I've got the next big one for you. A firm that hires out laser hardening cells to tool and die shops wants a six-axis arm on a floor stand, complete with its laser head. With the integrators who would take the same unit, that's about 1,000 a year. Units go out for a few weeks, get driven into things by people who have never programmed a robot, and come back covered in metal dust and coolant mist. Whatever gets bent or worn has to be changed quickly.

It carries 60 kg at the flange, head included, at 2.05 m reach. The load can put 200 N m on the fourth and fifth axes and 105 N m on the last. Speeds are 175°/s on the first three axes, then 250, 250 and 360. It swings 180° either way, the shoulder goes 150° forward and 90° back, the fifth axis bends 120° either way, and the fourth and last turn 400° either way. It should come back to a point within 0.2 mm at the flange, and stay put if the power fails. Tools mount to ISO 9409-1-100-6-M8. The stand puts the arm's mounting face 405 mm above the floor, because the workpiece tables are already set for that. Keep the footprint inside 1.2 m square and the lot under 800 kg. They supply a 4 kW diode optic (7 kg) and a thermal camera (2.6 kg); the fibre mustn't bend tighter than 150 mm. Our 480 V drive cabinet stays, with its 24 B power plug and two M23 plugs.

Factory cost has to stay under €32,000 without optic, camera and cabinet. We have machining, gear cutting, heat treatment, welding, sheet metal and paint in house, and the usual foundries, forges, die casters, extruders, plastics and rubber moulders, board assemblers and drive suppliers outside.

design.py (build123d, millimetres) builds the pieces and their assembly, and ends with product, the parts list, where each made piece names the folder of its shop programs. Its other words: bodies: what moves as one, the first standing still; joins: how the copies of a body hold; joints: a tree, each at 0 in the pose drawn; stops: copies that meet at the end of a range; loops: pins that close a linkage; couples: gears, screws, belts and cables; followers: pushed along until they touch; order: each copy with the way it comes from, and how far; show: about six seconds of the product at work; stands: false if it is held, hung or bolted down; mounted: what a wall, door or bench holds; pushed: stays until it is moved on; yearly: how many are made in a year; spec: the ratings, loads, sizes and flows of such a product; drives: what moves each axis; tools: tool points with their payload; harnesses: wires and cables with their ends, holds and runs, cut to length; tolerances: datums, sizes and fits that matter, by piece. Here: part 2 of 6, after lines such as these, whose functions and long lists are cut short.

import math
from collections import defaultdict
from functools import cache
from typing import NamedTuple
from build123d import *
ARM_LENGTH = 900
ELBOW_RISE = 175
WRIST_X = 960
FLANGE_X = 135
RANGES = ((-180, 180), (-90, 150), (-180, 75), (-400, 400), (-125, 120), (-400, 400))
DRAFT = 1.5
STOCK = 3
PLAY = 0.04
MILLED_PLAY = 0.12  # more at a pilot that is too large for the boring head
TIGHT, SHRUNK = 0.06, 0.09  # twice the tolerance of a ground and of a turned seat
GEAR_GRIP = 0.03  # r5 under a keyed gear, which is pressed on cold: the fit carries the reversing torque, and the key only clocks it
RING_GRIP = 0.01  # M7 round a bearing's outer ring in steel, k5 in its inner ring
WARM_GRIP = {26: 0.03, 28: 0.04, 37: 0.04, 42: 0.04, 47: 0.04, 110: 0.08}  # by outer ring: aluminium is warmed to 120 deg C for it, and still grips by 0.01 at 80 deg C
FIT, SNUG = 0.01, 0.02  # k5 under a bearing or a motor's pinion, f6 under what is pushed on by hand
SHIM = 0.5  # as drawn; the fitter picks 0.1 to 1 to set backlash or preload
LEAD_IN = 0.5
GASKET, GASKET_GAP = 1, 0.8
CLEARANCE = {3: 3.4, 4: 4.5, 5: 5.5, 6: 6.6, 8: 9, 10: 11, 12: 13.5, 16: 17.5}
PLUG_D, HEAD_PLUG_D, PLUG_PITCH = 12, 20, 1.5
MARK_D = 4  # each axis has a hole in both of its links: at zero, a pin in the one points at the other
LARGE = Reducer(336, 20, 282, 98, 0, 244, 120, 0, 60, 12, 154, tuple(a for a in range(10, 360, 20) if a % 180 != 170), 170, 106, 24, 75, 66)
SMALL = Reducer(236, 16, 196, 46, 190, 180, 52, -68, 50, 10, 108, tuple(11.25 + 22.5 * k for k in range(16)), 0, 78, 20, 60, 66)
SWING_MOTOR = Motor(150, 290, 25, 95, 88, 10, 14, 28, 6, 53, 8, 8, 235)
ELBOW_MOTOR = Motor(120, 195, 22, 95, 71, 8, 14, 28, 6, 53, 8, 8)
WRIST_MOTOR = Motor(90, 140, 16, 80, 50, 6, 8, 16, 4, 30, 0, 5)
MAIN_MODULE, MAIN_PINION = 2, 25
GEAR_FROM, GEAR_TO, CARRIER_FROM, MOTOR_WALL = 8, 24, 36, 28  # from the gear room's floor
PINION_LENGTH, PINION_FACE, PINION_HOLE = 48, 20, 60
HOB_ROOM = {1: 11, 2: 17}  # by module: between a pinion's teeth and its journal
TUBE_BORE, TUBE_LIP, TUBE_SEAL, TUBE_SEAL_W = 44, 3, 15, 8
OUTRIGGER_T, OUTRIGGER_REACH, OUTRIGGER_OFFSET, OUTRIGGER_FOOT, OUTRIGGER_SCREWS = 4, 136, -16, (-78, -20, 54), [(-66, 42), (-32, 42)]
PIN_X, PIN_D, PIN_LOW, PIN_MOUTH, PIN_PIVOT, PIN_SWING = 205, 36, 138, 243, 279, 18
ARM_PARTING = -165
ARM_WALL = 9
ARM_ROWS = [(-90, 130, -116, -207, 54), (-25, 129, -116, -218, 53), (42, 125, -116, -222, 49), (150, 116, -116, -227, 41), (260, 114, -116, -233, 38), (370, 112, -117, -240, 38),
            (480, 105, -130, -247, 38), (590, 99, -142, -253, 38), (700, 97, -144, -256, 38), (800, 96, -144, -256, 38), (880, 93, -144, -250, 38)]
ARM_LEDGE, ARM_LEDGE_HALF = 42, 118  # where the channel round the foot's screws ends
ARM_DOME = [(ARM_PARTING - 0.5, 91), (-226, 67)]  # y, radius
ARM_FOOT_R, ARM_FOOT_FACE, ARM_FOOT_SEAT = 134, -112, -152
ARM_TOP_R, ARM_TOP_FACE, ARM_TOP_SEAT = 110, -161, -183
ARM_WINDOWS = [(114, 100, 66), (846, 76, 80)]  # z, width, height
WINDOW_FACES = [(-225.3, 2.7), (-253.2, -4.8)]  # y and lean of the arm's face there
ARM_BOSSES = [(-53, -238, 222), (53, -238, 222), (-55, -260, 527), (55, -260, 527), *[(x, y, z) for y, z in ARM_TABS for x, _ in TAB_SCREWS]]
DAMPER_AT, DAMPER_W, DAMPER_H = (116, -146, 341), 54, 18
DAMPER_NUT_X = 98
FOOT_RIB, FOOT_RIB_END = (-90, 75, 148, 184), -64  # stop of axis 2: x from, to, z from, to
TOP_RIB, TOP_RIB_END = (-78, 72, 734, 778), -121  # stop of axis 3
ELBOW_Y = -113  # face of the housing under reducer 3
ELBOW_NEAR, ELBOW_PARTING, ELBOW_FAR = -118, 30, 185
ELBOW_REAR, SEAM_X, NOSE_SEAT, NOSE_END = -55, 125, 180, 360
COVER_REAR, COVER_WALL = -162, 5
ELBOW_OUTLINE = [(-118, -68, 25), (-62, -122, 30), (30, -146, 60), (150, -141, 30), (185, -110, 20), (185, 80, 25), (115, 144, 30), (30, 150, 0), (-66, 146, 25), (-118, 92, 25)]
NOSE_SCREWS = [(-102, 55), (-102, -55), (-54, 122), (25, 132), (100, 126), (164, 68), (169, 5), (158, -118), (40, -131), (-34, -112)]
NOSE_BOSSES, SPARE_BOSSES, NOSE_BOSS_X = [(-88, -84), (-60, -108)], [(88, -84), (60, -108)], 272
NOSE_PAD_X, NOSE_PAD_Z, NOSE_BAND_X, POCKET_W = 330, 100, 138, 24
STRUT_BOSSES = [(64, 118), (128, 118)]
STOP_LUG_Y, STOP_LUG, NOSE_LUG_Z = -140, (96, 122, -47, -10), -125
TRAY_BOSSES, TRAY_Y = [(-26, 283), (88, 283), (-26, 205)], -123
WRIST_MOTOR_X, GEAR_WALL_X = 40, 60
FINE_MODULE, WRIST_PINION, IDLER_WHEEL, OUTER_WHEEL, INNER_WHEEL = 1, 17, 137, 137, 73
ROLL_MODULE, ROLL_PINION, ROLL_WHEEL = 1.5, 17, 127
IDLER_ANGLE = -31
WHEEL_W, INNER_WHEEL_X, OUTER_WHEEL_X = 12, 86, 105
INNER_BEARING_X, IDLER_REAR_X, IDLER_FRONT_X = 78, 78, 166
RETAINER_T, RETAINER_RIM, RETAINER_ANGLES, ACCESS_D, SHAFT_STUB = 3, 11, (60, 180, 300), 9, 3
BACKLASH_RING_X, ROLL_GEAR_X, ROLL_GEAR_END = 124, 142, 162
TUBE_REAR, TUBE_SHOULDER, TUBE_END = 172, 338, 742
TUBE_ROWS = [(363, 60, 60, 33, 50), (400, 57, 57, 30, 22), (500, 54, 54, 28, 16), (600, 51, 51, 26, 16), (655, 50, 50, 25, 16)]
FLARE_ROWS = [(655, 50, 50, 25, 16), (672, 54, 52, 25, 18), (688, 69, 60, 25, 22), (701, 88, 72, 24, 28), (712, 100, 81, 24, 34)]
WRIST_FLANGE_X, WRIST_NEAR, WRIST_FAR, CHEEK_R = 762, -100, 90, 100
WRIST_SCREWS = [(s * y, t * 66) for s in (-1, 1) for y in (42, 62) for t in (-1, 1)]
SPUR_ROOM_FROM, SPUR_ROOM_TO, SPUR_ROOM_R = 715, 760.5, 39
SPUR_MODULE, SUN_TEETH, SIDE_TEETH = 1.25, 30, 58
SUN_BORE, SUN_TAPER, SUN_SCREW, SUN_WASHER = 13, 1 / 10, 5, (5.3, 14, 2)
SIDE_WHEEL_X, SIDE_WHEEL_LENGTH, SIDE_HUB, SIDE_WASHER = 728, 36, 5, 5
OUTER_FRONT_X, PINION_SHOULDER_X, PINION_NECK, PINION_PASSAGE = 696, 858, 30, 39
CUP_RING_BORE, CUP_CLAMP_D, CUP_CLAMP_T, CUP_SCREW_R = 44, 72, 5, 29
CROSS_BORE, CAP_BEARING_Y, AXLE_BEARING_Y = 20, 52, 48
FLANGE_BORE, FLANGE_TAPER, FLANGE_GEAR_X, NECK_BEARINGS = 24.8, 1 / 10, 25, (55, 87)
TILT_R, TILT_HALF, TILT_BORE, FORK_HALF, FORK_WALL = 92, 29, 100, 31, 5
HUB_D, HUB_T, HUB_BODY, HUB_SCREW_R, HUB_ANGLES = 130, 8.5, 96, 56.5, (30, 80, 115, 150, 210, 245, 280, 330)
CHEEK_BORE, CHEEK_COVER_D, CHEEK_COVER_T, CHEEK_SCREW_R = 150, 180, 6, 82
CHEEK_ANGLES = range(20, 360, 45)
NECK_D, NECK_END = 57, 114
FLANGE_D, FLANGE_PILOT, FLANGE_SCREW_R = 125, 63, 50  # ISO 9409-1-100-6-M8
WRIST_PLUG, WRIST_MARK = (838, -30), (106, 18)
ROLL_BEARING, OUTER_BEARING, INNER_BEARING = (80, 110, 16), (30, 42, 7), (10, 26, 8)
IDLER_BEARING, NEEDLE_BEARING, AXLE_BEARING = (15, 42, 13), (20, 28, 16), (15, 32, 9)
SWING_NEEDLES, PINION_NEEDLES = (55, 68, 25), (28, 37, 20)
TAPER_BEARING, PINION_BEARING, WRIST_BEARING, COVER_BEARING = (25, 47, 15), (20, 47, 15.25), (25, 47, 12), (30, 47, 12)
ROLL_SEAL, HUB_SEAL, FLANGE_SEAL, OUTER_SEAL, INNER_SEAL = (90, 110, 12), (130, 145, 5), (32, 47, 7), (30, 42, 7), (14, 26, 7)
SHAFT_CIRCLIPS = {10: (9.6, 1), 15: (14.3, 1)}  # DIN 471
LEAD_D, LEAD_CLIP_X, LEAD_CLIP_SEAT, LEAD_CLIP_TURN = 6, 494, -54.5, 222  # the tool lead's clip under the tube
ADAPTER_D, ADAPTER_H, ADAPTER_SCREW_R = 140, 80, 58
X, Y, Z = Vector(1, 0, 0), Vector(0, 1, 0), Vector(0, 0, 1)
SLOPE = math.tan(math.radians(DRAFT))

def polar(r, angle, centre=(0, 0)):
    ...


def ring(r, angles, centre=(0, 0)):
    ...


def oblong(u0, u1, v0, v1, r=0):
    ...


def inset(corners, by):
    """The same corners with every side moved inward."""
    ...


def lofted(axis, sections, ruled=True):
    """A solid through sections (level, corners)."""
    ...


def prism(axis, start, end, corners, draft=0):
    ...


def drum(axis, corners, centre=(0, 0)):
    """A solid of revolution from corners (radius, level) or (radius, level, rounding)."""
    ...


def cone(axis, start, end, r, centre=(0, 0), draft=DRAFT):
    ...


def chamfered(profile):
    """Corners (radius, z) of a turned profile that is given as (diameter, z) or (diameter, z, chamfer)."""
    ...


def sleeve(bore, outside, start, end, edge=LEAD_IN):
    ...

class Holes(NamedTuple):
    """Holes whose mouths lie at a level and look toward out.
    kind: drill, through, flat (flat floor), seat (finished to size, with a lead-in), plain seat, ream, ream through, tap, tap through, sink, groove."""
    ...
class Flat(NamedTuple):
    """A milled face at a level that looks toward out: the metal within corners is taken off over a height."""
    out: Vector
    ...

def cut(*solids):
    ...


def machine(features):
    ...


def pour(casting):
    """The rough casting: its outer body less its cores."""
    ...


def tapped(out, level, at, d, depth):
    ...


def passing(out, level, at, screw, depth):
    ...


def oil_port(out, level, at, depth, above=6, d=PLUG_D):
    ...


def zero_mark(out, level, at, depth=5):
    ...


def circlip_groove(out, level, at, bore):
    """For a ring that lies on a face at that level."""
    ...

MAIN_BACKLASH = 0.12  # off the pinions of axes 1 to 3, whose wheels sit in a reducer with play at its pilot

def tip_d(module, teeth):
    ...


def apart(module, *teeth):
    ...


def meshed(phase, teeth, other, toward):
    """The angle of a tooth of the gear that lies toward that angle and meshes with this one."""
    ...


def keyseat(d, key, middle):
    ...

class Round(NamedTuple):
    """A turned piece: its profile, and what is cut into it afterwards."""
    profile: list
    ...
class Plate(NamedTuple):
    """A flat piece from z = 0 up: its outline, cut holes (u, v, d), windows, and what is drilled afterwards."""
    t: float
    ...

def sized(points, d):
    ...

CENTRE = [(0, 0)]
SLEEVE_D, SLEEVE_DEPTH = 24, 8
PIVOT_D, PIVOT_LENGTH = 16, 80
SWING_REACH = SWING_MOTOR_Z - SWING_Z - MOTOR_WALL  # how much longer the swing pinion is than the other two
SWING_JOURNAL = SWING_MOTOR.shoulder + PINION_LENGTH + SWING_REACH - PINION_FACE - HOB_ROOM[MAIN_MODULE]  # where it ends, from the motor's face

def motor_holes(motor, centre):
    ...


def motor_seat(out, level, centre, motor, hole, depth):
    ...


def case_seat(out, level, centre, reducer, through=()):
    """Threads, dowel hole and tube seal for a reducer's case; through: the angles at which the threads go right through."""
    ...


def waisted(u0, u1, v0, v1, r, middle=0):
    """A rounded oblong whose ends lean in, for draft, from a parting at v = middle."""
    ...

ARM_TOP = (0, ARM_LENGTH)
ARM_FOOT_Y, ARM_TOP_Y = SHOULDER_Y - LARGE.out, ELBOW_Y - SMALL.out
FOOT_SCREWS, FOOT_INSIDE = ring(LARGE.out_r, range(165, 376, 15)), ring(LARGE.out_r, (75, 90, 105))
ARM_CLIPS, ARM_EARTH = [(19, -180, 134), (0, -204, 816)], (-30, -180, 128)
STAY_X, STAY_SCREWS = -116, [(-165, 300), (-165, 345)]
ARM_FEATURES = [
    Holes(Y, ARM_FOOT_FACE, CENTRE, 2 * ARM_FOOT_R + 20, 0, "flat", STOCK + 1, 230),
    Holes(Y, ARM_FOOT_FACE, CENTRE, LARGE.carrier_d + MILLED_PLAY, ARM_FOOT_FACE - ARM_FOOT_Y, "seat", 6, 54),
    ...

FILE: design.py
# the four threads for extra equipment; their holes go on through the inner wall, and the mill holds the arm by them
ARM_CLAMPING = [Holes(Y, ARM_FOOT_FACE, [(x, z) for x, _, z in ARM_BOSSES[:4]], 6.8, 45), *[Holes(-Y, y, [(x, z)], 6.8, 30) for x, y, z in ARM_BOSSES[:4]]]
ARM_JIG_HOLES = [*[Holes(-Y, y, [(x, z)], 8, 22, "tap through") for x, y, z in ARM_BOSSES[:4]], passing(X, DAMPER_AT[0], [DAMPER_AT[1:]], 6, DAMPER_AT[0] - DAMPER_NUT_X),
                 Holes(-X, STAY_X, STAY_SCREWS, 8, 15, "tap through")]


def arm_section(half, inner, outer, edge, bead=1.5):
    """Flat outside, with broad chamfers and a bead on the parting that run the arm's length."""
    crease = outer + 0.72 * edge
    parting = [(half, ARM_PARTING + 2.5, 0), (half + bead, ARM_PARTING, 0), (half, ARM_PARTING - 2.5, 0)] if bead else [(half, ARM_PARTING, 0)]
    side = [(half - (inner - ARM_PARTING) * SLOPE, inner, 12), *parting, (half - (ARM_PARTING - crease) * SLOPE, crease, 0.5 * edge), (half - edge, outer, 0.8 * edge)]
    return side + [(-x, y, r) for x, y, r in side[::-1]]


@cache
def arm_casting():
    def dome(half):
        return [(-half, 60), (-half, -half, half - 1), (half, -half, half - 1), (half, 60)]

    def haunch(half):
        return [(-half, ARM_LEDGE + 3), (-50, ARM_LEDGE + 53 - half), (50, ARM_LEDGE + 53 - half), (half, ARM_LEDGE + 3)]
    (root_y, root_r), (crown_y, crown_r) = ARM_DOME
    with BuildPart() as body:
        add(lofted(Z, [(z, arm_section(*row)) for z, *row in ARM_ROWS], False))
        # the channel for the screws leaves a dome of the outer face, and ends under a ledge on each side
        channel = prism(X, -150, 150, [(-100, -100), (-100, ARM_LEDGE + 2), (ARM_PARTING, ARM_LEDGE - 1), (-240, ARM_LEDGE + 2), (-240, -100)])
        cut(channel - lofted(Y, [(y, dome(r)) for y, r in ARM_DOME]) - lofted(Y, [(root_y, haunch(ARM_LEDGE_HALF)), (crown_y, haunch(crown_r + 5))]))
        add(lofted(Z, [(880, arm_section(*ARM_ROWS[-1][1:])), (915, arm_section(86, -145, -241, 37)), (942, arm_section(68, -146, -224, 32)), (962, arm_section(40, -147, -196, 22))], False))
        add(drum(Y, [(0, ARM_FOOT_Y + STOCK), (118, ARM_FOOT_Y + STOCK, 3), (119, ARM_FOOT_FACE + STOCK), (ARM_FOOT_R - 1.5, ARM_FOOT_FACE + STOCK), (ARM_FOOT_R, ARM_PARTING),
                     (ARM_FOOT_R - 1, ARM_PARTING - 5, 3), (123, ARM_PARTING - 5, 3), (119, ARM_PARTING - 1), (0, ARM_PARTING - 1)]))
        cut(*[cone(Y, -230, ARM_PARTING - 2, 12.6, at) for at in (FOOT_SCREWS[0], FOOT_SCREWS[-1])])
        cut(cone(Y, -135, ARM_TOP_FACE - 1, ARM_TOP_R + 4.5, ARM_TOP))
        add(drum(Y, [(0, ARM_TOP_Y + 2), (86, ARM_TOP_Y + 2), (87, ARM_TOP_FACE + STOCK), (ARM_TOP_R - 0.3, ARM_TOP_FACE + STOCK), (ARM_TOP_R, ARM_PARTING), (ARM_TOP_R - 1, -194, 5), (96, -194, 5), (91, -186, 3), (0, -186)], ARM_TOP))
        cut(cone(Y, ARM_FOOT_FACE + STOCK, ARM_FOOT_Y + STOCK + 0.5, 118, draft=3))
        # one groove for the heads of the upper screws
        groove = drum(Y, [(66, -262), (68, ARM_TOP_SEAT - 2), (92, ARM_TOP_SEAT - 2), (94, -262)], ARM_TOP)
        cut(groove & prism(Z, ARM_LENGTH, ARM_LENGTH + ARM_TOP_R, oblong(-ARM_TOP_R, ARM_TOP_R, -270, ARM_PARTING)))
        cut(*[cone(Y, -262, ARM_TOP_SEAT - 2, 14.5, at) for at in ring(80, (0, 180), ARM_TOP)])
        cut(*[cone(Y, -262, -194.5, 13.5, at) for at in ring(SMALL.out_r + 10, (0, 180), ARM_TOP)])
        for x, y, z in ARM_BOSSES:
            add(drum(Y, [(0, y + 14), (14.5, y + 14), (11, y, 3), (0, y)], (x, z)))
        add(prism(Y, -122, FOOT_RIB_END, oblong(*FOOT_RIB, 5), 1.1))
        add(prism(Y, -150, TOP_RIB_END, oblong(TOP_RIB[0] - 0.5, TOP_RIB[1] + 0.5, *TOP_RIB[2:], 3), 1.1))
        # pads for the damper, the conduit's stay and the calibration tool
        add(prism(Z, DAMPER_AT[2] - 31, DAMPER_AT[2] + 31, waisted(90, DAMPER_AT[0] + STOCK + 1, -178, -119, 5, ARM_PARTING)))
        add(prism(Z, 283, 362, waisted(STAY_X - STOCK, -90, -187, -143, 5, ARM_PARTING)))
        add(prism(Z, 176, 200, waisted(90, 121, -173, -119, 4, ARM_PARTING)))
    with BuildPart() as room:
        rows = [(z, half - ARM_WALL, inner - ARM_WALL, outer + ARM_WALL, edge - 5) for z, half, inner, outer, edge in ARM_ROWS[2:-1]]
        rows[0] = (ARM_LEDGE + 12, *rows[0][1:])
        add(lofted(Z, [(z, arm_section(half, max(inner, -152.5), outer, edge, 0)) for z, half, inner, outer, edge in rows], False))
        add(lofted(Z, [(790, oblong(-66, 66, -243, -160, 16)), (875, oblong(-56, 56, -240, -160, 16)), (910, oblong(-50, 50, -231, -160, 16)), (934, oblong(-34, 34, -217, -160, 16))]))
        add(lofted(Y, [(y, dome(r - ARM_WALL - 1)) for y, r in ((-150, root_r + 3), *ARM_DOME)]) & prism(X, -100, 100, [(-140, 70), (-213, 70), (-209, -25), (-200, -90), (-140, -90)]))
        cut(cone(Y, -100, ARM_FOOT_SEAT - 2, ARM_FOOT_R + 2), cone(Y, -130, ARM_TOP_SEAT - 2, ARM_TOP_R + 12, ARM_TOP))
        cut(prism(X, DAMPER_NUT_X, 120, oblong(-164, -110, DAMPER_AT[2] - 16, DAMPER_AT[2] + 16, 8)))
        for x, y, z in ARM_CLIPS:
            cut(cone(Y, -120, y, 12, (x, z), 2))
        cut(cone(Y, -120, ARM_EARTH[1] - 2, 11.5, ARM_EARTH[::2], 2))
        for (z, width, height), (y, _) in zip(ARM_WINDOWS, WINDOW_FACES):
            add(prism(Y, y + 20, -295, inset(oblong(-width / 2, width / 2, z - height / 2, z + height / 2, 30), -20 * SLOPE), DRAFT))
        add(drum(Y, [(0, -160), (38, -160), (28, -146, 12), (26, -80), (0, -80)]))
        add(drum(Y, [(0, -191), (33, -191), (23, -177, 12), (21.4, -120), (0, -120)], ARM_TOP))
    return body.part, [room.part]


def make_lower_arm():
    with BuildPart() as part:
        pour(arm_casting())
        machine(ARM_FEATURES + ARM_CLAMPING + ARM_JIG_HOLES)
    return part.part


# ================================================================ elbow housing and nose; the origin lies on axis 4, over axis 3
AXIS_3 = (0, -ELBOW_RISE)
ELBOW_MOTOR_ANGLE = 198
ELBOW_MOTOR_AT = polar(apart(MAIN_MODULE, MAIN_PINION, SMALL.teeth), ELBOW_MOTOR_ANGLE, AXIS_3)
ELBOW_MOTOR_Y = ELBOW_Y - SMALL.floor + MOTOR_WALL
IDLER_AT = polar(apart(ROLL_MODULE, ROLL_PINION, ROLL_WHEEL), IDLER_ANGLE)
WRIST_MOTORS_AT = [polar(apart(FINE_MODULE, WRIST_PINION, IDLER_WHEEL), 90, IDLER_AT), (0, apart(FINE_MODULE, WRIST_PINION, OUTER_WHEEL)), (0, -apart(FINE_MODULE, WRIST_PINION, INNER_WHEEL))]
WRIST_MOTOR_SCREWS = [p for at in WRIST_MOTORS_AT for p in motor_holes(WRIST_MOTOR, at)]
IDLER_PHASE, SUN_PHASE = meshed(0, ROLL_WHEEL, ROLL_PINION, IDLER_ANGLE), 180 / SUN_TEETH
# the bearings that locate inner shaft and idler: size, front face, centre, angle of the shaft's key
LOCATING = ((INNER_BEARING, INNER_BEARING_X, (0, 0), SUN_PHASE), (IDLER_BEARING, IDLER_REAR_X, IDLER_AT, IDLER_PHASE))
JOURNAL_ENDS = [x - 1 - HOB_ROOM[FINE_MODULE] for x in (INNER_WHEEL_X, OUTER_WHEEL_X, INNER_WHEEL_X)]  # of the pinions of motors 4 to 6
PINION_BOSS_R = 27
GEAR_ROOM = [(-102, -80, 96), (168, -152, 70), (168, -20, 30), (150, 10, 30), (150, 103, 70), (-102, 103, 100)]
COVER_OUTLINE = [(-118, -60, 14), (-70, -60, 8), (-55, -108, 10), (184, -108, 14), (184, 80, 25), *ELBOW_OUTLINE[6:]]
MOTOR_ROOM = [(-106, -30, 20), (-66, -48, 20), (-50, -95, 10), (-20, -102, 20), (150, -102, 20), (172, -76, 20), (172, 58, 20), (92, 133, 20), (-42, 135, 20), (-106, 70, 20)]
COVER_SCREWS = [(-108.5, -50.5), (174.5, -98.5), (148.5, 102.5), (-87.5, 112.5)]
SIDE_WINDOW = [(-150, -270, 20), (106, -270, 20), (106, -152, 14), (36, -152, 14), (36, -127, 10), (-150, -127, 8)]
SIDE_SCREWS = [(-157, -139), (-157, -250), (-70, -277), (30, -277), (113, -255), (113, -150), (10, -120), (-80, -120)]
CABLE_PLATE_OUTLINE, CABLE_WINDOW = oblong(14, 178, -242, -170, 8), oblong(38, 154, -222, -190, 12)
CABLE_PLATE_SCREWS = [(y, z) for y in (26, 96, 166) for z in (-233, -179)]
TRAY_SCREWS = [(x, z - ELBOW_RISE) for x, z in TRAY_BOSSES]
ELBOW_CLIP, ELBOW_BOSSES = (24, 108, -62), [(-x, -ELBOW_RISE - z) for x, z in OUTRIGGER_SCREWS]
ELBOW_PLUG = (-66, -198)
NOSE_DOWELS = [(-80, 96), (169, 30)]


def retainer_screws(bearing, centre=(0, 0), turn=0):
    return ring(bearing[1] / 2 + 6, [turn + a for a in RETAINER_ANGLES], centre)


def locating_seat(bearing, x, centre, turn):
    """The ring stands 0.1 proud, so that its retainer clamps it."""
    _, outside, width = bearing
    return [Holes(X, x - 0.1, [centre], outside + 2 * RETAINER_RIM + 4, 0, "flat", STOCK), Holes(X, x - 0.1, [centre], outside - WARM_GRIP[outside], width - 0.1, "seat"),
            Holes(X, x - width, [centre], outside - 6, SHAFT_STUB + 2, "flat"), tapped(X, x - 0.1, retainer_screws(bearing, centre, turn), 4, 10)]


ELBOW_FEATURES = [
    Flat(X, SEAM_X, oblong(-200, 270, -330, 230), 10),
    *[feature for seat in LOCATING for feature in locating_seat(*seat)],
    tapped(X, SEAM_X, NOSE_SCREWS, 10, 23),
    Holes(X, SEAM_X, NOSE_DOWELS, 8, 10, "ream"),
    tapped(X, SEAM_X, CABLE_PLATE_SCREWS, 5, 11),
    *oil_port(X, 118, [ELBOW_PLUG], 55, 9),
    Holes(-Y, ELBOW_Y, [AXIS_3], SMALL.flange_d + 16, 0, "flat", 11, 180),
    Holes(-Y, ELBOW_Y, [AXIS_3], SMALL.spigot_d + MILLED_PLAY, 33, "seat", rough=140),
    Holes(-Y, ELBOW_Y - SMALL.floor, [AXIS_3], 100, 0, "flat", STOCK + 1),
    *case_seat(-Y, ELBOW_Y, AXIS_3, SMALL),
    tapped(-Y, ELBOW_NEAR, TRAY_SCREWS, 8, 11),
    zero_mark(-Y, ELBOW_NEAR, (0, -ELBOW_RISE + 130)),
    Holes(-Y, ELBOW_NEAR, [(114, 55)], 5, 5, "drill"),
    Flat(Y, ELBOW_FAR, oblong(-240, 200, -370, 230)),
    Holes(Y, ELBOW_MOTOR_Y, [ELBOW_MOTOR_AT], 103, 0, "flat", STOCK),
    Holes(Y, ELBOW_MOTOR_Y, motor_holes(ELBOW_MOTOR, ELBOW_MOTOR_AT) + ELBOW_BOSSES, 24, 0, "flat", STOCK),
    tapped(Y, ELBOW_MOTOR_Y, ELBOW_BOSSES, 6, 14),
    *motor_seat(Y, ELBOW_MOTOR_Y, ELBOW_MOTOR_AT, ELBOW_MOTOR, PINION_HOLE - 2, MOTOR_WALL + CARRIER_FROM),
    tapped(Y, ELBOW_FAR, SIDE_SCREWS, 5, 11),
    *oil_port(Y, ELBOW_FAR, [(80, 40), (80, -90)], 42, 1),
    Flat(-X, ELBOW_REAR, [(-190, -61), (-71, -61, 7), (-56, -109, 10), (250, -109), (250, 220), (-190, 220)], 6, 20),
    Flat(-X, -165, oblong(-180, 260, -380, -40), 6),  # it stands on this face while the gear room is milled
    Holes(-X, WRIST_MOTOR_X, WRIST_MOTORS_AT, 89, 0, "flat", STOCK),
    Holes(-X, WRIST_MOTOR_X, WRIST_MOTOR_SCREWS, 17, 0, "flat", STOCK),
    *[feature for at, x in zip(WRIST_MOTORS_AT, JOURNAL_ENDS) for feature in (
        *motor_seat(-X, WRIST_MOTOR_X, at, WRIST_MOTOR, 33, x + 5 - WRIST_MOTOR_X),
        Holes(-X, WRIST_MOTOR_X + 4, [at], PINION_NEEDLES[1] - WARM_GRIP[PINION_NEEDLES[1]], x - WRIST_MOTOR_X - 4, "seat", rough=33))],
    Holes(-X, ELBOW_CLIP[0], [ELBOW_CLIP[1:]], 20, 0, "flat", 2),
    tapped(-X, ELBOW_CLIP[0], [ELBOW_CLIP[1:]], 6, 12),
    tapped(-X, ELBOW_REAR, COVER_SCREWS, 6, 14)]

@cache
def elbow_casting():
    rear, front, far = ELBOW_REAR - STOCK, SEAM_X + STOCK, ELBOW_FAR + STOCK

    def belly(back, ahead, low, top):
        return [(back, low, 46), (ahead, low, 22), (ahead, top, 4), (back, top, 10)]
    with BuildPart() as body:
        add(prism(X, rear - 5, front + 5, [(y + STOCK * (y == ELBOW_FAR), z, r) for y, z, r in ELBOW_OUTLINE]))
        add(prism(Z, -300, 300, [(rear + 1.5, -130), (front, -130), (front, 200), (rear + 1.5, 200), (rear - 2.8, ELBOW_PARTING)]), mode=Mode.INTERSECT)
        add(lofted(Y, [(-96, belly(-120, 119, -298, -118)), (-38, belly(-166, 121, -303, -112)), (ELBOW_PARTING, belly(-169, 123, -305, -109.5)), (far, belly(-164.5, 119, -294, -113.5))]))
        add(drum(Y, [(0, ELBOW_Y - STOCK), (122, ELBOW_Y - STOCK), (123.4, -77, 4), (100, -62), (0, -62)], AXIS_3))
        add(prism(Z, -246, -166, oblong(100, front, 8, 184, 5)))
        add(prism(X, 110, front, oblong(-80, -54, -250, -213, 5), 3))  # pad under the oil plug
        add(prism(Y, ELBOW_NEAR + 2, STOP_LUG_Y, oblong(*STOP_LUG, 4), DRAFT))
        for at in TRAY_SCREWS:
            add(cone(Y, -90, ELBOW_NEAR, 14, at, 3))
    # motor room, gear room and the room of reducer 3
    with BuildPart() as motors:
        add(prism(X, rear - 6, WRIST_MOTOR_X + 3, MOTOR_ROOM))
        cut(*[cone(X, WRIST_MOTOR_X + 4, WRIST_MOTOR_X - 2, r, at) for r, places in ((44, WRIST_MOTORS_AT), (8, WRIST_MOTOR_SCREWS)) for at in places])
        add(prism(Y, ELBOW_MOTOR_Y - 3, far + 2, SIDE_WINDOW))
        add(prism(Z, -140, -75, oblong(-42, 34, -15, 166, 12)))
        cut(cone(X, WRIST_MOTOR_X + 4, ELBOW_CLIP[0] - 1, 10, ELBOW_CLIP[1:], 3))
        cut(prism(X, -42, -10, oblong(-110, -99, TRAY_SCREWS[2][1] - 14, TRAY_SCREWS[2][1] + 14, 4)))
        pocket = lofted(Y, [(y, [(x, -270, 30), *SIDE_WINDOW[1:5], (x, -127, 8)]) for y, x in ((-70, -126), (-40, -150), (ELBOW_MOTOR_Y, -150))])
        pad = prism(Y, ELBOW_MOTOR_Y - 27, 0, oblong(-160, -16, -280, -140, 10))
        add(pocket - pad - cone(Y, -80, 0, 83, AXIS_3) - cone(Y, -80, 0, 40, ELBOW_MOTOR_AT) - cone(X, 60, 120, 15, ELBOW_PLUG) - cone(Y, -80, 0, 14, ELBOW_BOSSES[0]))
        cut(cone(Y, ELBOW_MOTOR_Y - 4, ELBOW_MOTOR_Y + 2, 51, ELBOW_MOTOR_AT), *[cone(Y, ELBOW_MOTOR_Y - 4, ELBOW_MOTOR_Y + 2, 11, at) for at in motor_holes(ELBOW_MOTOR, ELBOW_MOTOR_AT) + ELBOW_BOSSES])
        add(prism(X, 100, front + 8, CABLE_WINDOW))
    with BuildPart() as gears:
        add(prism(X, GEAR_WALL_X, front + 6, GEAR_ROOM))
        cut(*[cone(X, GEAR_WALL_X, x + 2, bearing[1] / 2 + RETAINER_RIM + 2, at, 3) for bearing, x, at, _ in LOCATING])
        cut(*[cone(X, GEAR_WALL_X, x + 3, PINION_BOSS_R, at) for at, x in zip(WRIST_MOTORS_AT, JOURNAL_ENDS)])
        cut(prism(X, GEAR_WALL_X, JOURNAL_ENDS[1] + 3, oblong(-20, 20, WRIST_MOTORS_AT[1][1], 110), DRAFT))  # a web ties the tall boss to the roof
    floor = ELBOW_Y - SMALL.floor
    reducer = drum(Y, [(0, floor - 2), (70, floor - 2, 4), (71, ELBOW_Y + 30), (92, ELBOW_Y + 30, 3), (90, ELBOW_Y - 40), (0, ELBOW_Y - 40)], AXIS_3)
    return body.part, [motors.part, gears.part, reducer]


def make_elbow_housing():
    with BuildPart() as part:
        pour(elbow_casting())
        machine(ELBOW_FEATURES)
    return part.part


def screw_pocket(y, z):
    """Round behind the screw, and open toward the nearest side."""
    dy, dz = (math.copysign(40, y), 0) if abs(y) > abs(z) else (0, math.copysign(40, z))
    r = POCKET_W / 2
    return Flat(X, NOSE_SEAT, oblong(y + min(dy, 0) - r, y + max(dy, 0) + r, z + min(dz, 0) - r, z + max(dz, 0) + r, r), 60, 20)


ROLL_SEAT = ROLL_BEARING[1] - WARM_GRIP[ROLL_BEARING[1]]
NOSE_FEATURES = [
    Flat(-X, SEAM_X, oblong(-200, 270, -230, 230)),
    Holes(-X, IDLER_FRONT_X + 1, CENTRE, ROLL_SEAT, TUBE_REAR + SHIM + ROLL_BEARING[2] - IDLER_FRONT_X - 1, "seat", rough=100),
    Holes(-X, IDLER_FRONT_X + 1, [IDLER_AT], NEEDLE_BEARING[1] - WARM_GRIP[NEEDLE_BEARING[1]], NEEDLE_BEARING[2] - 1, "seat"),
    Holes(-X, IDLER_FRONT_X + NEEDLE_BEARING[2], [IDLER_AT], 24, 3, "flat"),
    passing(-X, SEAM_X, NOSE_SCREWS, 10, NOSE_SEAT - SEAM_X + 2),
    Holes(-X, SEAM_X, NOSE_DOWELS, 8, 11, "ream"),
    Flat(X, NOSE_END, oblong(-150, 150, -150, 150)),
    Holes(X, NOSE_END, CENTRE, ROLL_SEAT, NOSE_END - TUBE_SHOULDER + ROLL_BEARING[2], "seat", rough=100),
    *[screw_pocket(*at) for at in NOSE_SCREWS],
    tapped(X, NOSE_BOSS_X, NOSE_BOSSES + SPARE_BOSSES + STRUT_BOSSES, 6, 14),
    zero_mark(X, NOSE_PAD_X, (0, NOSE_PAD_Z - 7))]


@cache
def nose_casting():
    back = SEAM_X - STOCK
    waist = [(*polar(90, math.degrees(math.atan2(z, y))), r and 40) for y, z, r in ELBOW_OUTLINE]
    with BuildPart() as body:
        add(lofted(X, [(back, ELBOW_OUTLINE), (NOSE_BAND_X, inset(ELBOW_OUTLINE, 0.5)), (NOSE_BAND_X + 3, inset(ELBOW_OUTLINE, 2.5)),
                       (193, inset(ELBOW_OUTLINE, 3.9)), (198, inset(ELBOW_OUTLINE, 8)), (252, waist)]))
        add(drum(X, [(0, 180), (112, 180), (93, 262, 200), (83, 346, 24), (66, NOSE_END + STOCK), (0, NOSE_END + STOCK)]))
        for at in NOSE_BOSSES + SPARE_BOSSES + STRUT_BOSSES:
            add(cone(X, back, NOSE_BOSS_X, 13, at))
        add(prism(X, 200, NOSE_PAD_X, oblong(-18, 18, 60, NOSE_PAD_Z + 3.4, 7), DRAFT))
        add(prism(X, back, NOSE_SEAT, [(STOP_LUG_Y, NOSE_LUG_Z, 4), (-50, NOSE_LUG_Z, 4), (-100, -72, 4), (STOP_LUG_Y, -98, 10)], 1.1))  # stop lug
    with BuildPart() as room:
        add(lofted(X, [(190, inset(GEAR_ROOM, 6)), (198, inset(GEAR_ROOM, 6)), (240, [(-72, -72, 68), (76, -74, 62), (76, -6, 10), (73, 2, 10), (73, 72, 64), (-72, 72, 68)])]))
        cut(cone(X, 180, 196, 66, draft=3))
        add(drum(X, [(0, back), (50, back), (50, 200), (82, 212, 10), (76, 304, 10), (50, 314), (50, NOSE_END + STOCK), (48.5, NOSE_END + 35), (0, NOSE_END + 35)]))
        for end in (back - 30, IDLER_FRONT_X + 1):
            add(prism(X, back, end, GEAR_ROOM, DRAFT))
    return body.part, [room.part]


def make_nose():
    with BuildPart() as part:
        pour(nose_casting())
        machine(NOSE_FEATURES)
    return part.part


COVER_FACE = ELBOW_REAR - GASKET_GAP
COVER_SEAT = COVER_FACE - 13
REAR_COVER_FEATURES = [Flat(X, COVER_FACE, oblong(-200, 270, -180, 230)), passing(X, COVER_FACE, COVER_SCREWS, 6, 14), Holes(-X, COVER_SEAT, COVER_SCREWS, 20, 0, "flat", 70)]


@cache
def rear_cover_casting():
    crown = [(-80, -52, 10), (-63, -57, 4), (-52, -96, 11), (160, -96, 14), (160, 58, 25), (108, 100, 30), (30, 106, 0), (-44, 102, 25), (-80, 66, 25)]
    hollow = [(-74, -30, 8), (-58, -48, 8), (-46, -88, 8), (-20, -91, 16), (138, -91, 16), (154, -70, 16), (154, 54, 20), (102, 94, 20), (-40, 96, 20), (-74, 62, 20)]
    vault = [(y, z + 7 * (z > 100), r) for y, z, r in inset(MOTOR_ROOM, -0.4)]  # over the end of motor 5
    rim, waist = COVER_FACE + 2, inset(COVER_OUTLINE, 0.6)
    with BuildPart() as body:
        add(lofted(X, [(rim, COVER_OUTLINE), (COVER_SEAT - 4, waist), (COVER_REAR + 8, crown), (COVER_REAR, inset(crown, 8))]))
    room = lofted(X, [(rim + 35, MOTOR_ROOM), (rim, inset(MOTOR_ROOM, -1)), (COVER_SEAT - 4, vault), (COVER_REAR + COVER_WALL + 4, hollow),
                      (COVER_REAR + COVER_WALL, inset(hollow, 4))])
    return body.part, [room]


def make_rear_cover():
    with BuildPart() as part:
        pour(rear_cover_casting())
        machine(REAR_COVER_FEATURES)
    return part.part


# ================================================================ tube and wrist castings
SIDE_Y = apart(SPUR_MODULE, SUN_TEETH, SIDE_TEETH)
SIDE_SHAFTS = [(-SIDE_Y, 0), (SIDE_Y, 0)]
SPUR_ROOM = oblong(-SIDE_Y - SPUR_ROOM_R, SIDE_Y + SPUR_ROOM_R, -SPUR_ROOM_R, SPUR_ROOM_R, SPUR_ROOM_R)
WRIST_DOWELS = [(0, -62), (0, 62)]
ROLL_SCREWS = ring(30.5, range(0, 360, 45))
PINION_REAR_X = SIDE_WHEEL_X + SIDE_WHEEL_LENGTH
OUTER_REAR_X, FRONT_SEAT_X = TUBE_REAR + 4, TUBE_SHOULDER - ROLL_BEARING[2]
END_ROOM = 2  # the front bearings of both shafts float, since the aluminium arm grows more than they do
OUTER_SEAT_X, OUTER_CIRCLIP_X = OUTER_FRONT_X - END_ROOM / 2, OUTER_FRONT_X + OUTER_BEARING[2] + END_ROOM / 2
JOURNAL_CORE, JOURNAL_FILLET, TRACK_EDGE = 44, 0.8, 1  # the edge of the seal track clears the fillet at the journal's shoulder
# the journal slides through both bearings, and is tight only under the front one; the roll gear clamps the rear one
JOURNAL = [(36, OUTER_REAR_X + OUTER_BEARING[2]), (OUTER_BEARING[1], OUTER_REAR_X + OUTER_BEARING[2]), (OUTER_BEARING[1], TUBE_REAR, LEAD_IN),
           (ROLL_BEARING[0] - SNUG, TUBE_REAR, 1), (ROLL_BEARING[0] - SNUG, FRONT_SEAT_X - 3), (ROLL_BEARING[0] + RING_GRIP, FRONT_SEAT_X), (ROLL_BEARING[0] + RING_GRIP, TUBE_SHOULDER),
           (ROLL_BEARING[0] + SHRUNK, TUBE_SHOULDER + 2), (ROLL_BEARING[0] + SHRUNK, TUBE_ROWS[0][0]), (36, TUBE_ROWS[0][0])]
TUBE_FEATURES = [
    Flat(X, TUBE_END, oblong(-170, 170, -160, 160), 8),
    Flat(X, SPUR_ROOM_FROM, SPUR_ROOM, TUBE_END - SPUR_ROOM_FROM, 20),
    Holes(X, SPUR_ROOM_FROM, CENTRE, OUTER_BEARING[1], SPUR_ROOM_FROM - OUTER_SEAT_X, "seat", rough=37),
    circlip_groove(X, OUTER_CIRCLIP_X, CENTRE, OUTER_BEARING[1]),
    Holes(X, SPUR_ROOM_FROM, SIDE_SHAFTS, 24, 10, "flat"),  # room for the ends of the bevel shafts
    tapped(X, TUBE_END, WRIST_SCREWS, 8, 18),
    Holes(X, TUBE_END, WRIST_DOWELS, 8, 10, "ream"),
    tapped(-X, TUBE_REAR, ROLL_SCREWS, 8, 21),
    Holes(-Z, LEAD_CLIP_SEAT, [(LEAD_CLIP_X, 0)], 6, 12, "tap through", 2),
    zero_mark(Z, 59.5, (372, 0))]


def eight_sided(near, far, high, edge, r):
    """A section across the tube, with a slight ridge on the parting."""
    top = [(far, high - edge, r), (far - edge, high - (far - edge) * 2 * SLOPE, r), (0, high, 0), (near + edge, high + (near + edge) * 2 * SLOPE, r), (near, high - edge, r)]
    return top + [(y, -z, r) for y, z, r in top[::-1]]


def tube_section(half, high, edge, r):
    return eight_sided(-half, half, high, edge, r)


def end_draft(start, end):
    """Leans the two ends of a casting in from a parting at y = 0."""
    return prism(Z, -150, 150, [(start, -110), (end, -110), (end + 3, 0), (end, 110), (start, 110), (start - 3, 0)])


@cache
def tube_casting():
    with BuildPart() as body:
        add(lofted(X, [(x, tube_section(*row)) for x, *row in TUBE_ROWS], False))
        add(lofted(X, [(x, tube_section(*row)) for x, *row in FLARE_ROWS], False))
        add(prism(X, FLARE_ROWS[-1][0], TUBE_END + 8, tube_section(*FLARE_ROWS[-1][1:])))
        add(drum(X, [(0, TUBE_REAR - 8), (43, TUBE_REAR - 8), (43, 332), (48, 337), (48, 357), (61, 361), (61.5, TUBE_ROWS[0][0]), (55, 378), (0, 378)]))
        add(end_draft(TUBE_REAR - 1, TUBE_END + 2), mode=Mode.INTERSECT)
    bore = drum(X, [(0, 125), (18.5, 130), (18.5, 205), (JOURNAL_CORE / 2, 220), (JOURNAL_CORE / 2, 368), (47, 392, 10), (41, 660, 10), (18.5, 686), (18.5, 718), (34, 720), (34, 790), (0, 795)])
    return body.part, [bore]


def make_arm_tube():
    *journal, root, _ = chamfered(JOURNAL)
    with BuildPart() as part:
        pour(tube_casting())
        cut(drum(X, [(70, TUBE_REAR - 9), (18, TUBE_REAR - 9), *journal, (*root, JOURNAL_FILLET), (70, TUBE_ROWS[0][0])]))
        machine(TUBE_FEATURES)
    return part.part


AXIS_5 = (WRIST_X, 0)
CHEEKS = ((-Y, WRIST_NEAR), (Y, WRIST_FAR))
WRIST_PLUG_Y = -94
CUP_SEAT = TAPER_BEARING[1] - WARM_GRIP[TAPER_BEARING[1]]
CUP_CLAMP_X, CUP_ANGLES, DRAIN_R = SPUR_ROOM_TO + CUP_CLAMP_T, (30, 150, 210, 330), 31
WRIST_FEATURES = [
    Flat(-X, TUBE_END, oblong(-170, 170, -160, 160), 8),
    Flat(-X, SPUR_ROOM_TO, SPUR_ROOM, SPUR_ROOM_TO - TUBE_END, 20),
    Holes(-X, SPUR_ROOM_TO, SIDE_SHAFTS, 42, PINION_SHOULDER_X + 2 - SPUR_ROOM_TO, "flat"),
    Holes(-X, SPUR_ROOM_TO, SIDE_SHAFTS, PINION_PASSAGE, 131, "flat"),
    Holes(-X, SPUR_ROOM_TO, SIDE_SHAFTS, CUP_CLAMP_D + 1, CUP_CLAMP_T, "flat"),
    Holes(-X, CUP_CLAMP_X, SIDE_SHAFTS, CUP_SEAT, PINION_SHOULDER_X - CUP_CLAMP_X, "seat", rough=42),
    tapped(-X, CUP_CLAMP_X, [p for at in SIDE_SHAFTS for p in ring(CUP_SCREW_R, CUP_ANGLES, at)], 5, 13),
    Holes(-X, SPUR_ROOM_TO, CENTRE, INNER_BEARING[1], WRIST_FLANGE_X + INNER_BEARING[2] + END_ROOM - SPUR_ROOM_TO, "seat"),
    Holes(-X, SPUR_ROOM_TO, CENTRE, SUN_WASHER[1] + 2, 16, "flat"),  # room for the end screw of the inner shaft
    Holes(-X, CUP_CLAMP_X, [(y, -DRAIN_R - 1) for y, _ in SIDE_SHAFTS], 8, 7, "drill"),
    passing(-X, TUBE_END, WRIST_SCREWS, 8, WRIST_FLANGE_X - TUBE_END),
    Holes(-X, TUBE_END, WRIST_DOWELS, 8, 11, "ream"),
    *[feature for out, face in CHEEKS for feature in (
        Holes(out, face, [AXIS_5], 2 * CHEEK_R + 4, 0, "flat", 14, 140),
        Holes(out, face, [AXIS_5], CHEEK_BORE, abs(face) - FORK_HALF - FORK_WALL, "seat", rough=134),
        Holes(out, out.Y * (FORK_HALF + FORK_WALL), [AXIS_5], HUB_SEAL[1], FORK_WALL + 1, "plain seat", rough=134),  # its edge is broken by hand
        tapped(out, face, ring(CHEEK_SCREW_R, CHEEK_ANGLES, AXIS_5), 5, 12),
        *[Flat(out, out.Y * 33, [(WRIST_FLANGE_X, s * 52, 6.5), (806, s * 52, 20), (862, s * 108, 6.5), (WRIST_FLANGE_X, s * 108, 6.5)], 69, 12) for s in (-1, 1)])],
    *oil_port(-Y, WRIST_PLUG_Y, [WRIST_PLUG], 24, 8),
    Holes(Y, 68, [(WRIST_X + WRIST_MARK[0], WRIST_MARK[1])], MARK_D, 68 - FORK_HALF),
    zero_mark(X, WRIST_X + 112, (44, WRIST_MARK[1]), 2)]


@cache
def wrist_casting():
    near, far = WRIST_NEAR - STOCK, FLARE_ROWS[-1][1]
    flange = tube_section(*FLARE_ROWS[-1][1:])
    with BuildPart() as body:
        add(lofted(X, [(TUBE_END - 8, flange), (WRIST_FLANGE_X, flange), (772, eight_sided(-93, 93, 79, 32, 24)), (850, eight_sided(-94, 87, 84, 36, 24)), (945, eight_sided(-95, 86, 96, 30, 24))]))
        add(end_draft(TUBE_END - 2, 1100), mode=Mode.INTERSECT)
        add(drum(Y, [(0, near), (CHEEK_R - 8, near), (CHEEK_R - 2, near + 12, 14), (CHEEK_R + 1, 0), (CHEEK_R - 1, 64, 30), (CHEEK_R - 9, WRIST_FAR + 1), (CHEEK_R - 10, far), (0, far)], AXIS_5))
        add(prism(Y, -80, WRIST_NEAR + 1, oblong(WRIST_PLUG[0] - 15, 890, WRIST_PLUG[1] - 15, WRIST_PLUG[1] + 15, 13), 4))
        add(prism(Y, 20, 68, oblong(WRIST_X + 78, WRIST_X + 113, 2, 34, 12), 3))  # calibration boss
    with BuildPart() as fork:
        wall = FORK_HALF + FORK_WALL + STOCK
        add(drum(Y, [(0, near - 30), (70.5, near - 30), (72, near), (72, -wall), (69, -wall), (69, -FORK_HALF), (TILT_R + 3, -FORK_HALF), (TILT_R + 3, FORK_HALF),
                     (69, FORK_HALF), (69, wall), (72, wall), (72, far), (70.5, far + 30), (0, far + 30)], AXIS_5))
        mouth = [(WRIST_X - 70, 45), (WRIST_X - 125, 125), (WRIST_X + 130, 125), (WRIST_X + 130, -125), (WRIST_X - 114, -125), (WRIST_X - 66, -45)]
        add(prism(Y, -FORK_HALF, FORK_HALF, mouth))
        add(prism(X, 780, 900, oblong(-22, 22, -54, 48, 12)))  # lightening pocket
        # spur gear room and the oil ways from it to the cheeks
        add(lofted(X, [(TUBE_END - 40, inset(SPUR_ROOM, 4)), (SPUR_ROOM_TO - STOCK, inset(SPUR_ROOM, 4))]))
        for near_y, far_y in ((-77, -38), (38, 71)):
            for low, top in ((-46, -29), (29, 46)):
                add(prism(X, 770, 915, oblong(near_y, far_y, low, top, 8)) - cone(Y, -wall, wall, 76, AXIS_5, 0))
        for y, _ in SIDE_SHAFTS:
            add(cone(X, TUBE_END, 892, 15, (y, 0), 0))
        # scoops for the tool flange at the two ends of its travel
        for angle in RANGES[4]:
            add(Pos(WRIST_X, 0, 0) * Rot(0, angle, 0) * drum(X, [(0, NECK_END - 3), (FLANGE_D / 2 + 5, NECK_END - 3, 5), (ADAPTER_D / 2 + 4, FLANGE_X - 2), (ADAPTER_D / 2 + 4, 165), (0, 165)]))
    return body.part, [fork.part]


def make_wrist_housing():
    with BuildPart() as part:
        pour(wrist_casting())
        machine(WRIST_FEATURES)
    return part.part


HUB_SCREWS = ring(HUB_SCREW_R, HUB_ANGLES)
TILT_PLUG_X = -TILT_R + 6
NECK_CIRCLIP_X = NECK_BEARINGS[1] + TAPER_BEARING[2]
TILT_FEATURES = [
    Flat(Y, TILT_HALF, oblong(-170, 190, -170, 170)),
    Holes(Y, TILT_HALF, CENTRE, TILT_BORE, 2 * TILT_HALF + STOCK + 1, "seat", rough=92),
    tapped(Y, TILT_HALF, HUB_SCREWS, 6, 14),
    Holes(Y, 22, [WRIST_MARK], MARK_D, 2, "flat", 3),
    Flat(-Y, -TILT_HALF, oblong(-170, 190, -170, 170)),
    tapped(-Y, -TILT_HALF, HUB_SCREWS, 6, 14),
    Flat(X, NECK_END, oblong(-100, 100, -100, 100), 6),
    Holes(X, NECK_END, CENTRE, 41, NECK_END - 36, "flat"),
    Holes(X, NECK_END, CENTRE, CUP_SEAT, NECK_END - NECK_BEARINGS[0], "seat", rough=41),
    circlip_groove(X, NECK_CIRCLIP_X, CENTRE, TAPER_BEARING[1]),
    *[Holes(X, x, [(14, z)], MARK_D, 5, "flat", 3) for x, z in ring(TILT_R, (34, 40, 46))],  # for the calibration tool
    *oil_port(-X, TILT_PLUG_X, CENTRE, 40, 8, HEAD_PLUG_D),
    zero_mark(Z, NECK_D / 2, (NECK_END - 18, 0), 1)]


@cache
def tilt_casting():
    side = TILT_HALF + STOCK
    with BuildPart() as body:
        add(drum(Y, [(0, -side), (TILT_R - 1, -side, 4), (TILT_R, 0), (TILT_R - 1, side, 4), (0, side)]))
        add(drum(X, [(0, 60), (NECK_D / 2, 60), (NECK_D / 2, NECK_END + 2), (0, NECK_END + 4)]))
    bore = drum(Y, [(0, -side - 25), (45, -side - 25), (46.5, -side), (46.5, side), (45, side + 25), (0, side + 25)])
    gear_room = drum(X, [(0, 16), (48, 16, 3), (48, 33, 3), (42, 38, 3), (0, 38)]) & cone(Y, -side, side, TILT_R, draft=0)
    return body.part, [bore + gear_room]


def make_tilting_head():
    with BuildPart() as part:
        pour(tilt_casting())
        machine(TILT_FEATURES)
    return part.part


# ================================================================ gears and shafts of the main axes
def gear_screws(reducer):
    return ring(reducer.tube_d / 2 + 14, range(0, 360, 60))


def centre_gear(reducer):
    return Round(sleeve(reducer.tube_d + 12, tip_d(MAIN_MODULE, reducer.teeth), GEAR_FROM, GEAR_TO), [passing(Z, GEAR_TO, gear_screws(reducer), 6, GEAR_TO - GEAR_FROM)],
                 (MAIN_MODULE, reducer.teeth, GEAR_FROM, GEAR_TO))


def main_pinion(longer=0):
    """The end screw draws it onto the motor's shaft; the long one has a journal behind its teeth."""
    bore, start, tip = SWING_MOTOR.shaft_d, SWING_MOTOR.shoulder, tip_d(MAIN_MODULE, MAIN_PINION)
    seat = start + PINION_LENGTH
    end, (d, _, width) = seat + longer, SWING_NEEDLES
    mouth = [(36, end, LEAD_IN), (36, seat)] if longer else []
    journal = [(44, SWING_JOURNAL - width - 1), (d - FIT, SWING_JOURNAL - width - 1, LEAD_IN), (d - FIT, SWING_JOURNAL, LEAD_IN), (44, SWING_JOURNAL)] if longer else []
    return Round([(bore, start, LEAD_IN), (44, start, 1), *journal, (44, end - PINION_FACE), (tip, end - PINION_FACE, LEAD_IN), (tip, end, LEAD_IN), *mouth, (bore, seat, LEAD_IN)], [],
                 (MAIN_MODULE, MAIN_PINION, end - PINION_FACE, end), (bore, SWING_MOTOR.key), MAIN_BACKLASH)


def cable_tube(reducer):
    return Round(sleeve(TUBE_BORE, reducer.tube_d + TIGHT, reducer.floor - TUBE_SEAL_W + 0.5, reducer.out, 1))


CENTRE_GEAR, ELBOW_CENTRE_GEAR = centre_gear(LARGE), centre_gear(SMALL)
MOTOR_PINION, SWING_PINION = main_pinion(), main_pinion(SWING_REACH)
CABLE_TUBE, ELBOW_CABLE_TUBE = cable_tube(LARGE), cable_tube(SMALL)
STOP_PIN = Round([(0, PIN_LOW), (PIN_D, PIN_LOW, 2), (PIN_D, PIN_PIVOT + 15, 2), (0, PIN_PIVOT + 15)], [Holes(X, PIN_D / 2, [(0, PIN_PIVOT)], PIVOT_D + 0.2, PIN_D)])
GUIDE_SLEEVE = Round(sleeve(17, SLEEVE_D - PLAY, -SLEEVE_DEPTH, SLEEVE_DEPTH, 1))


# ================================================================ gears and shafts of the wrist axes
def wheel(bore, key, hub, start, end, module, count, teeth_from):
    """A spur wheel with a hub on one side or on both; without a key it is shrunk on."""
    tip, teeth_to = tip_d(module, count), teeth_from + WHEEL_W
    behind = [(hub, start, LEAD_IN), (hub, teeth_from)] if start < teeth_from else []
    ahead = [(hub, teeth_to), (hub, end, LEAD_IN)] if end > teeth_to else []
    return Round([(bore, start, LEAD_IN), *behind, (tip, teeth_from, 0.3), (tip, teeth_to, 0.3), *ahead, (bore, end, LEAD_IN)], [], (module, count, teeth_from, teeth_to), (bore, key) if key else ())


def stepped(start, *steps, bore=0):
    """A shaft's profile from steps (diameter, where it ends); every outer edge has a lead-in."""
    profile = [(bore, start)]
    for k, (d, end) in enumerate(steps):
        before, after = steps[k - 1][0] if k else 0, steps[k + 1][0] if k + 1 < len(steps) else 0
        profile += [(d, start, LEAD_IN) if d > before + 1 else (d, start), (d, end, LEAD_IN) if d > after + 1 else (d, end)]
        start = end
    return profile + [(bore, start)]


INNER_SHOULDER, OUTER_SHOULDER, ROLL_PINION_X = INNER_WHEEL_X + WHEEL_W, 130, BACKLASH_RING_X - 2
SUN_5_X, SUN_5_HUB = SIDE_WHEEL_X + SIDE_HUB, 15
SUN_6_X = PINION_REAR_X - SIDE_HUB - WHEEL_W

# seat diameter, width, middle; the outer shaft carries 33 N m, and takes a small key that spares its wall
IDLER_KEY, OUTER_KEY, INNER_KEYS, SIDE_KEY = (20, 6, 96), (28, 5, 117.5), [(12, 4, 88), (12, 4, 754.5)], (20, 6, WRIST_X - SIDE_WHEEL_X - SIDE_WHEEL_LENGTH / 2)
CROSS_KEY, FLANGE_KEY = (CROSS_BORE, 5, 39.5), (23, 6, 40.5)


def wrist_pinion(wheel_x):
    """It runs in a needle bearing, and reaches to the wheel that begins there. Warmed to 150 deg C, it is drawn onto the motor's plain shaft by its end screw; 0.02 of grip holds 85 N m."""
    start, end, socket = wheel_x - 1 - WRIST_MOTOR_X, wheel_x + WHEEL_W + 1 - WRIST_MOTOR_X, WRIST_MOTOR.shaft_end
    outside = stepped(WRIST_MOTOR.shoulder + 1, (PINION_NEEDLES[0] - SNUG, start - HOB_ROOM[FINE_MODULE]), (14, start), (tip_d(FINE_MODULE, WRIST_PINION), end), bore=CLEARANCE[5])[1:]
    bore = WRIST_MOTOR.shaft_d - FIT
    return Round([(bore, WRIST_MOTOR.shoulder + 1, LEAD_IN), *outside, (CLEARANCE[5], socket), (bore, socket)], [], (FINE_MODULE, WRIST_PINION, start, end))


def stub(bearing, face):
    """The rear end of a shaft, with the groove of the circlip behind the bearing that ends at that face."""
    (groove, t), d, back = SHAFT_CIRCLIPS[bearing[0]], bearing[0] + FIT, face - bearing[2]
    return [(0, back - SHAFT_STUB), (d, back - SHAFT_STUB, LEAD_IN), (d, back - t - 0.1), (groove, back - t - 0.1), (groove, back), (d, back), (d, face)]


def retainer(bearing):
    """It lies between bearing and wheel, and its screws are driven through the holes of the wheel."""
    r = bearing[1] / 2 + RETAINER_RIM
    return Plate(RETAINER_T, oblong(-r, r, -r, r, r), [(0, 0, bearing[1] - 4), *sized(retainer_screws(bearing), CLEARANCE[4])])


def access_holes(bearing):
    return [Holes(Z, INNER_SHOULDER, retainer_screws(bearing), ACCESS_D, WHEEL_W)]


def sun_taper(x, grip=0):
    """A corner (diameter, x) of the sun gear's tapered seat."""
    return SUN_BORE + grip - (x - SUN_6_X) * SUN_TAPER, x


LONG_PINION, SHORT_PINION = wrist_pinion(OUTER_WHEEL_X), wrist_pinion(INNER_WHEEL_X)
INNER_RETAINER, IDLER_RETAINER = retainer(INNER_BEARING), retainer(IDLER_BEARING)
IDLER_SHAFT = Round([*stub(IDLER_BEARING, IDLER_REAR_X), *stepped(IDLER_REAR_X, (20 + GEAR_GRIP, ROLL_PINION_X), (tip_d(ROLL_MODULE, ROLL_PINION), IDLER_FRONT_X - 2),
                                                                 (NEEDLE_BEARING[0] - FIT, IDLER_FRONT_X + NEEDLE_BEARING[2]))[1:]],
                    [keyseat(*IDLER_KEY)], (ROLL_MODULE, ROLL_PINION, ROLL_PINION_X, IDLER_FRONT_X - 2))
IDLER_GEAR = wheel(*IDLER_KEY[:2], 30, IDLER_REAR_X, ROLL_PINION_X, FINE_MODULE, IDLER_WHEEL, INNER_WHEEL_X)._replace(features=access_holes(IDLER_BEARING))
OUTER_HUB, SET_SCREW_AT = 42, (0, 121.5)  # the screw's tip stands in a hole of the shaft, and keeps the wheel on
OUTER_GEAR = wheel(28, 5, OUTER_HUB, OUTER_WHEEL_X, OUTER_SHOULDER, FINE_MODULE, OUTER_WHEEL, OUTER_WHEEL_X)._replace(features=[Holes(-X, -OUTER_HUB / 2, [SET_SCREW_AT], 5, 8, "tap through")])
INNER_GEAR = wheel(12, 4, 20, INNER_BEARING_X, INNER_SHOULDER, FINE_MODULE, INNER_WHEEL, INNER_WHEEL_X)._replace(features=access_holes(INNER_BEARING))
# the sun gear slides onto its taper by hand; the end screw draws it the last 0.1 through the front bearing's inner ring, so no force reaches the rear bearing
SUN_WHEEL = wheel(*INNER_KEYS[1][:2], 20, SUN_6_X, WRIST_FLANGE_X, SPUR_MODULE, SUN_TEETH, SUN_6_X)
SUN_GEAR = SUN_WHEEL._replace(profile=[(*sun_taper(SUN_6_X), LEAD_IN), *SUN_WHEEL.profile[1:-1], (*sun_taper(WRIST_FLANGE_X), LEAD_IN)])
HOLLOW_SUN_GEAR = wheel(INNER_SEAL[1], 0, 34, SUN_5_X - SUN_5_HUB, SUN_5_X + WHEEL_W, SPUR_MODULE, SUN_TEETH, SUN_5_X)
SIDE_GEAR = wheel(*SIDE_KEY[:2], 32, 0, SIDE_WHEEL_LENGTH, SPUR_MODULE, SIDE_TEETH, SIDE_HUB)
# the wheel of axis 4 is split: its ring is turned until the two halves bear on opposite flanks of the pinion, and is then screwed fast
ROLL_WEB, ROLL_TIP, RING_BORE, RING_SEAT = ROLL_GEAR_X + 7, tip_d(ROLL_MODULE, ROLL_WHEEL), 140, BACKLASH_RING_X + 6.5
RING_SCREWS = ring(80, range(0, 360, 45))
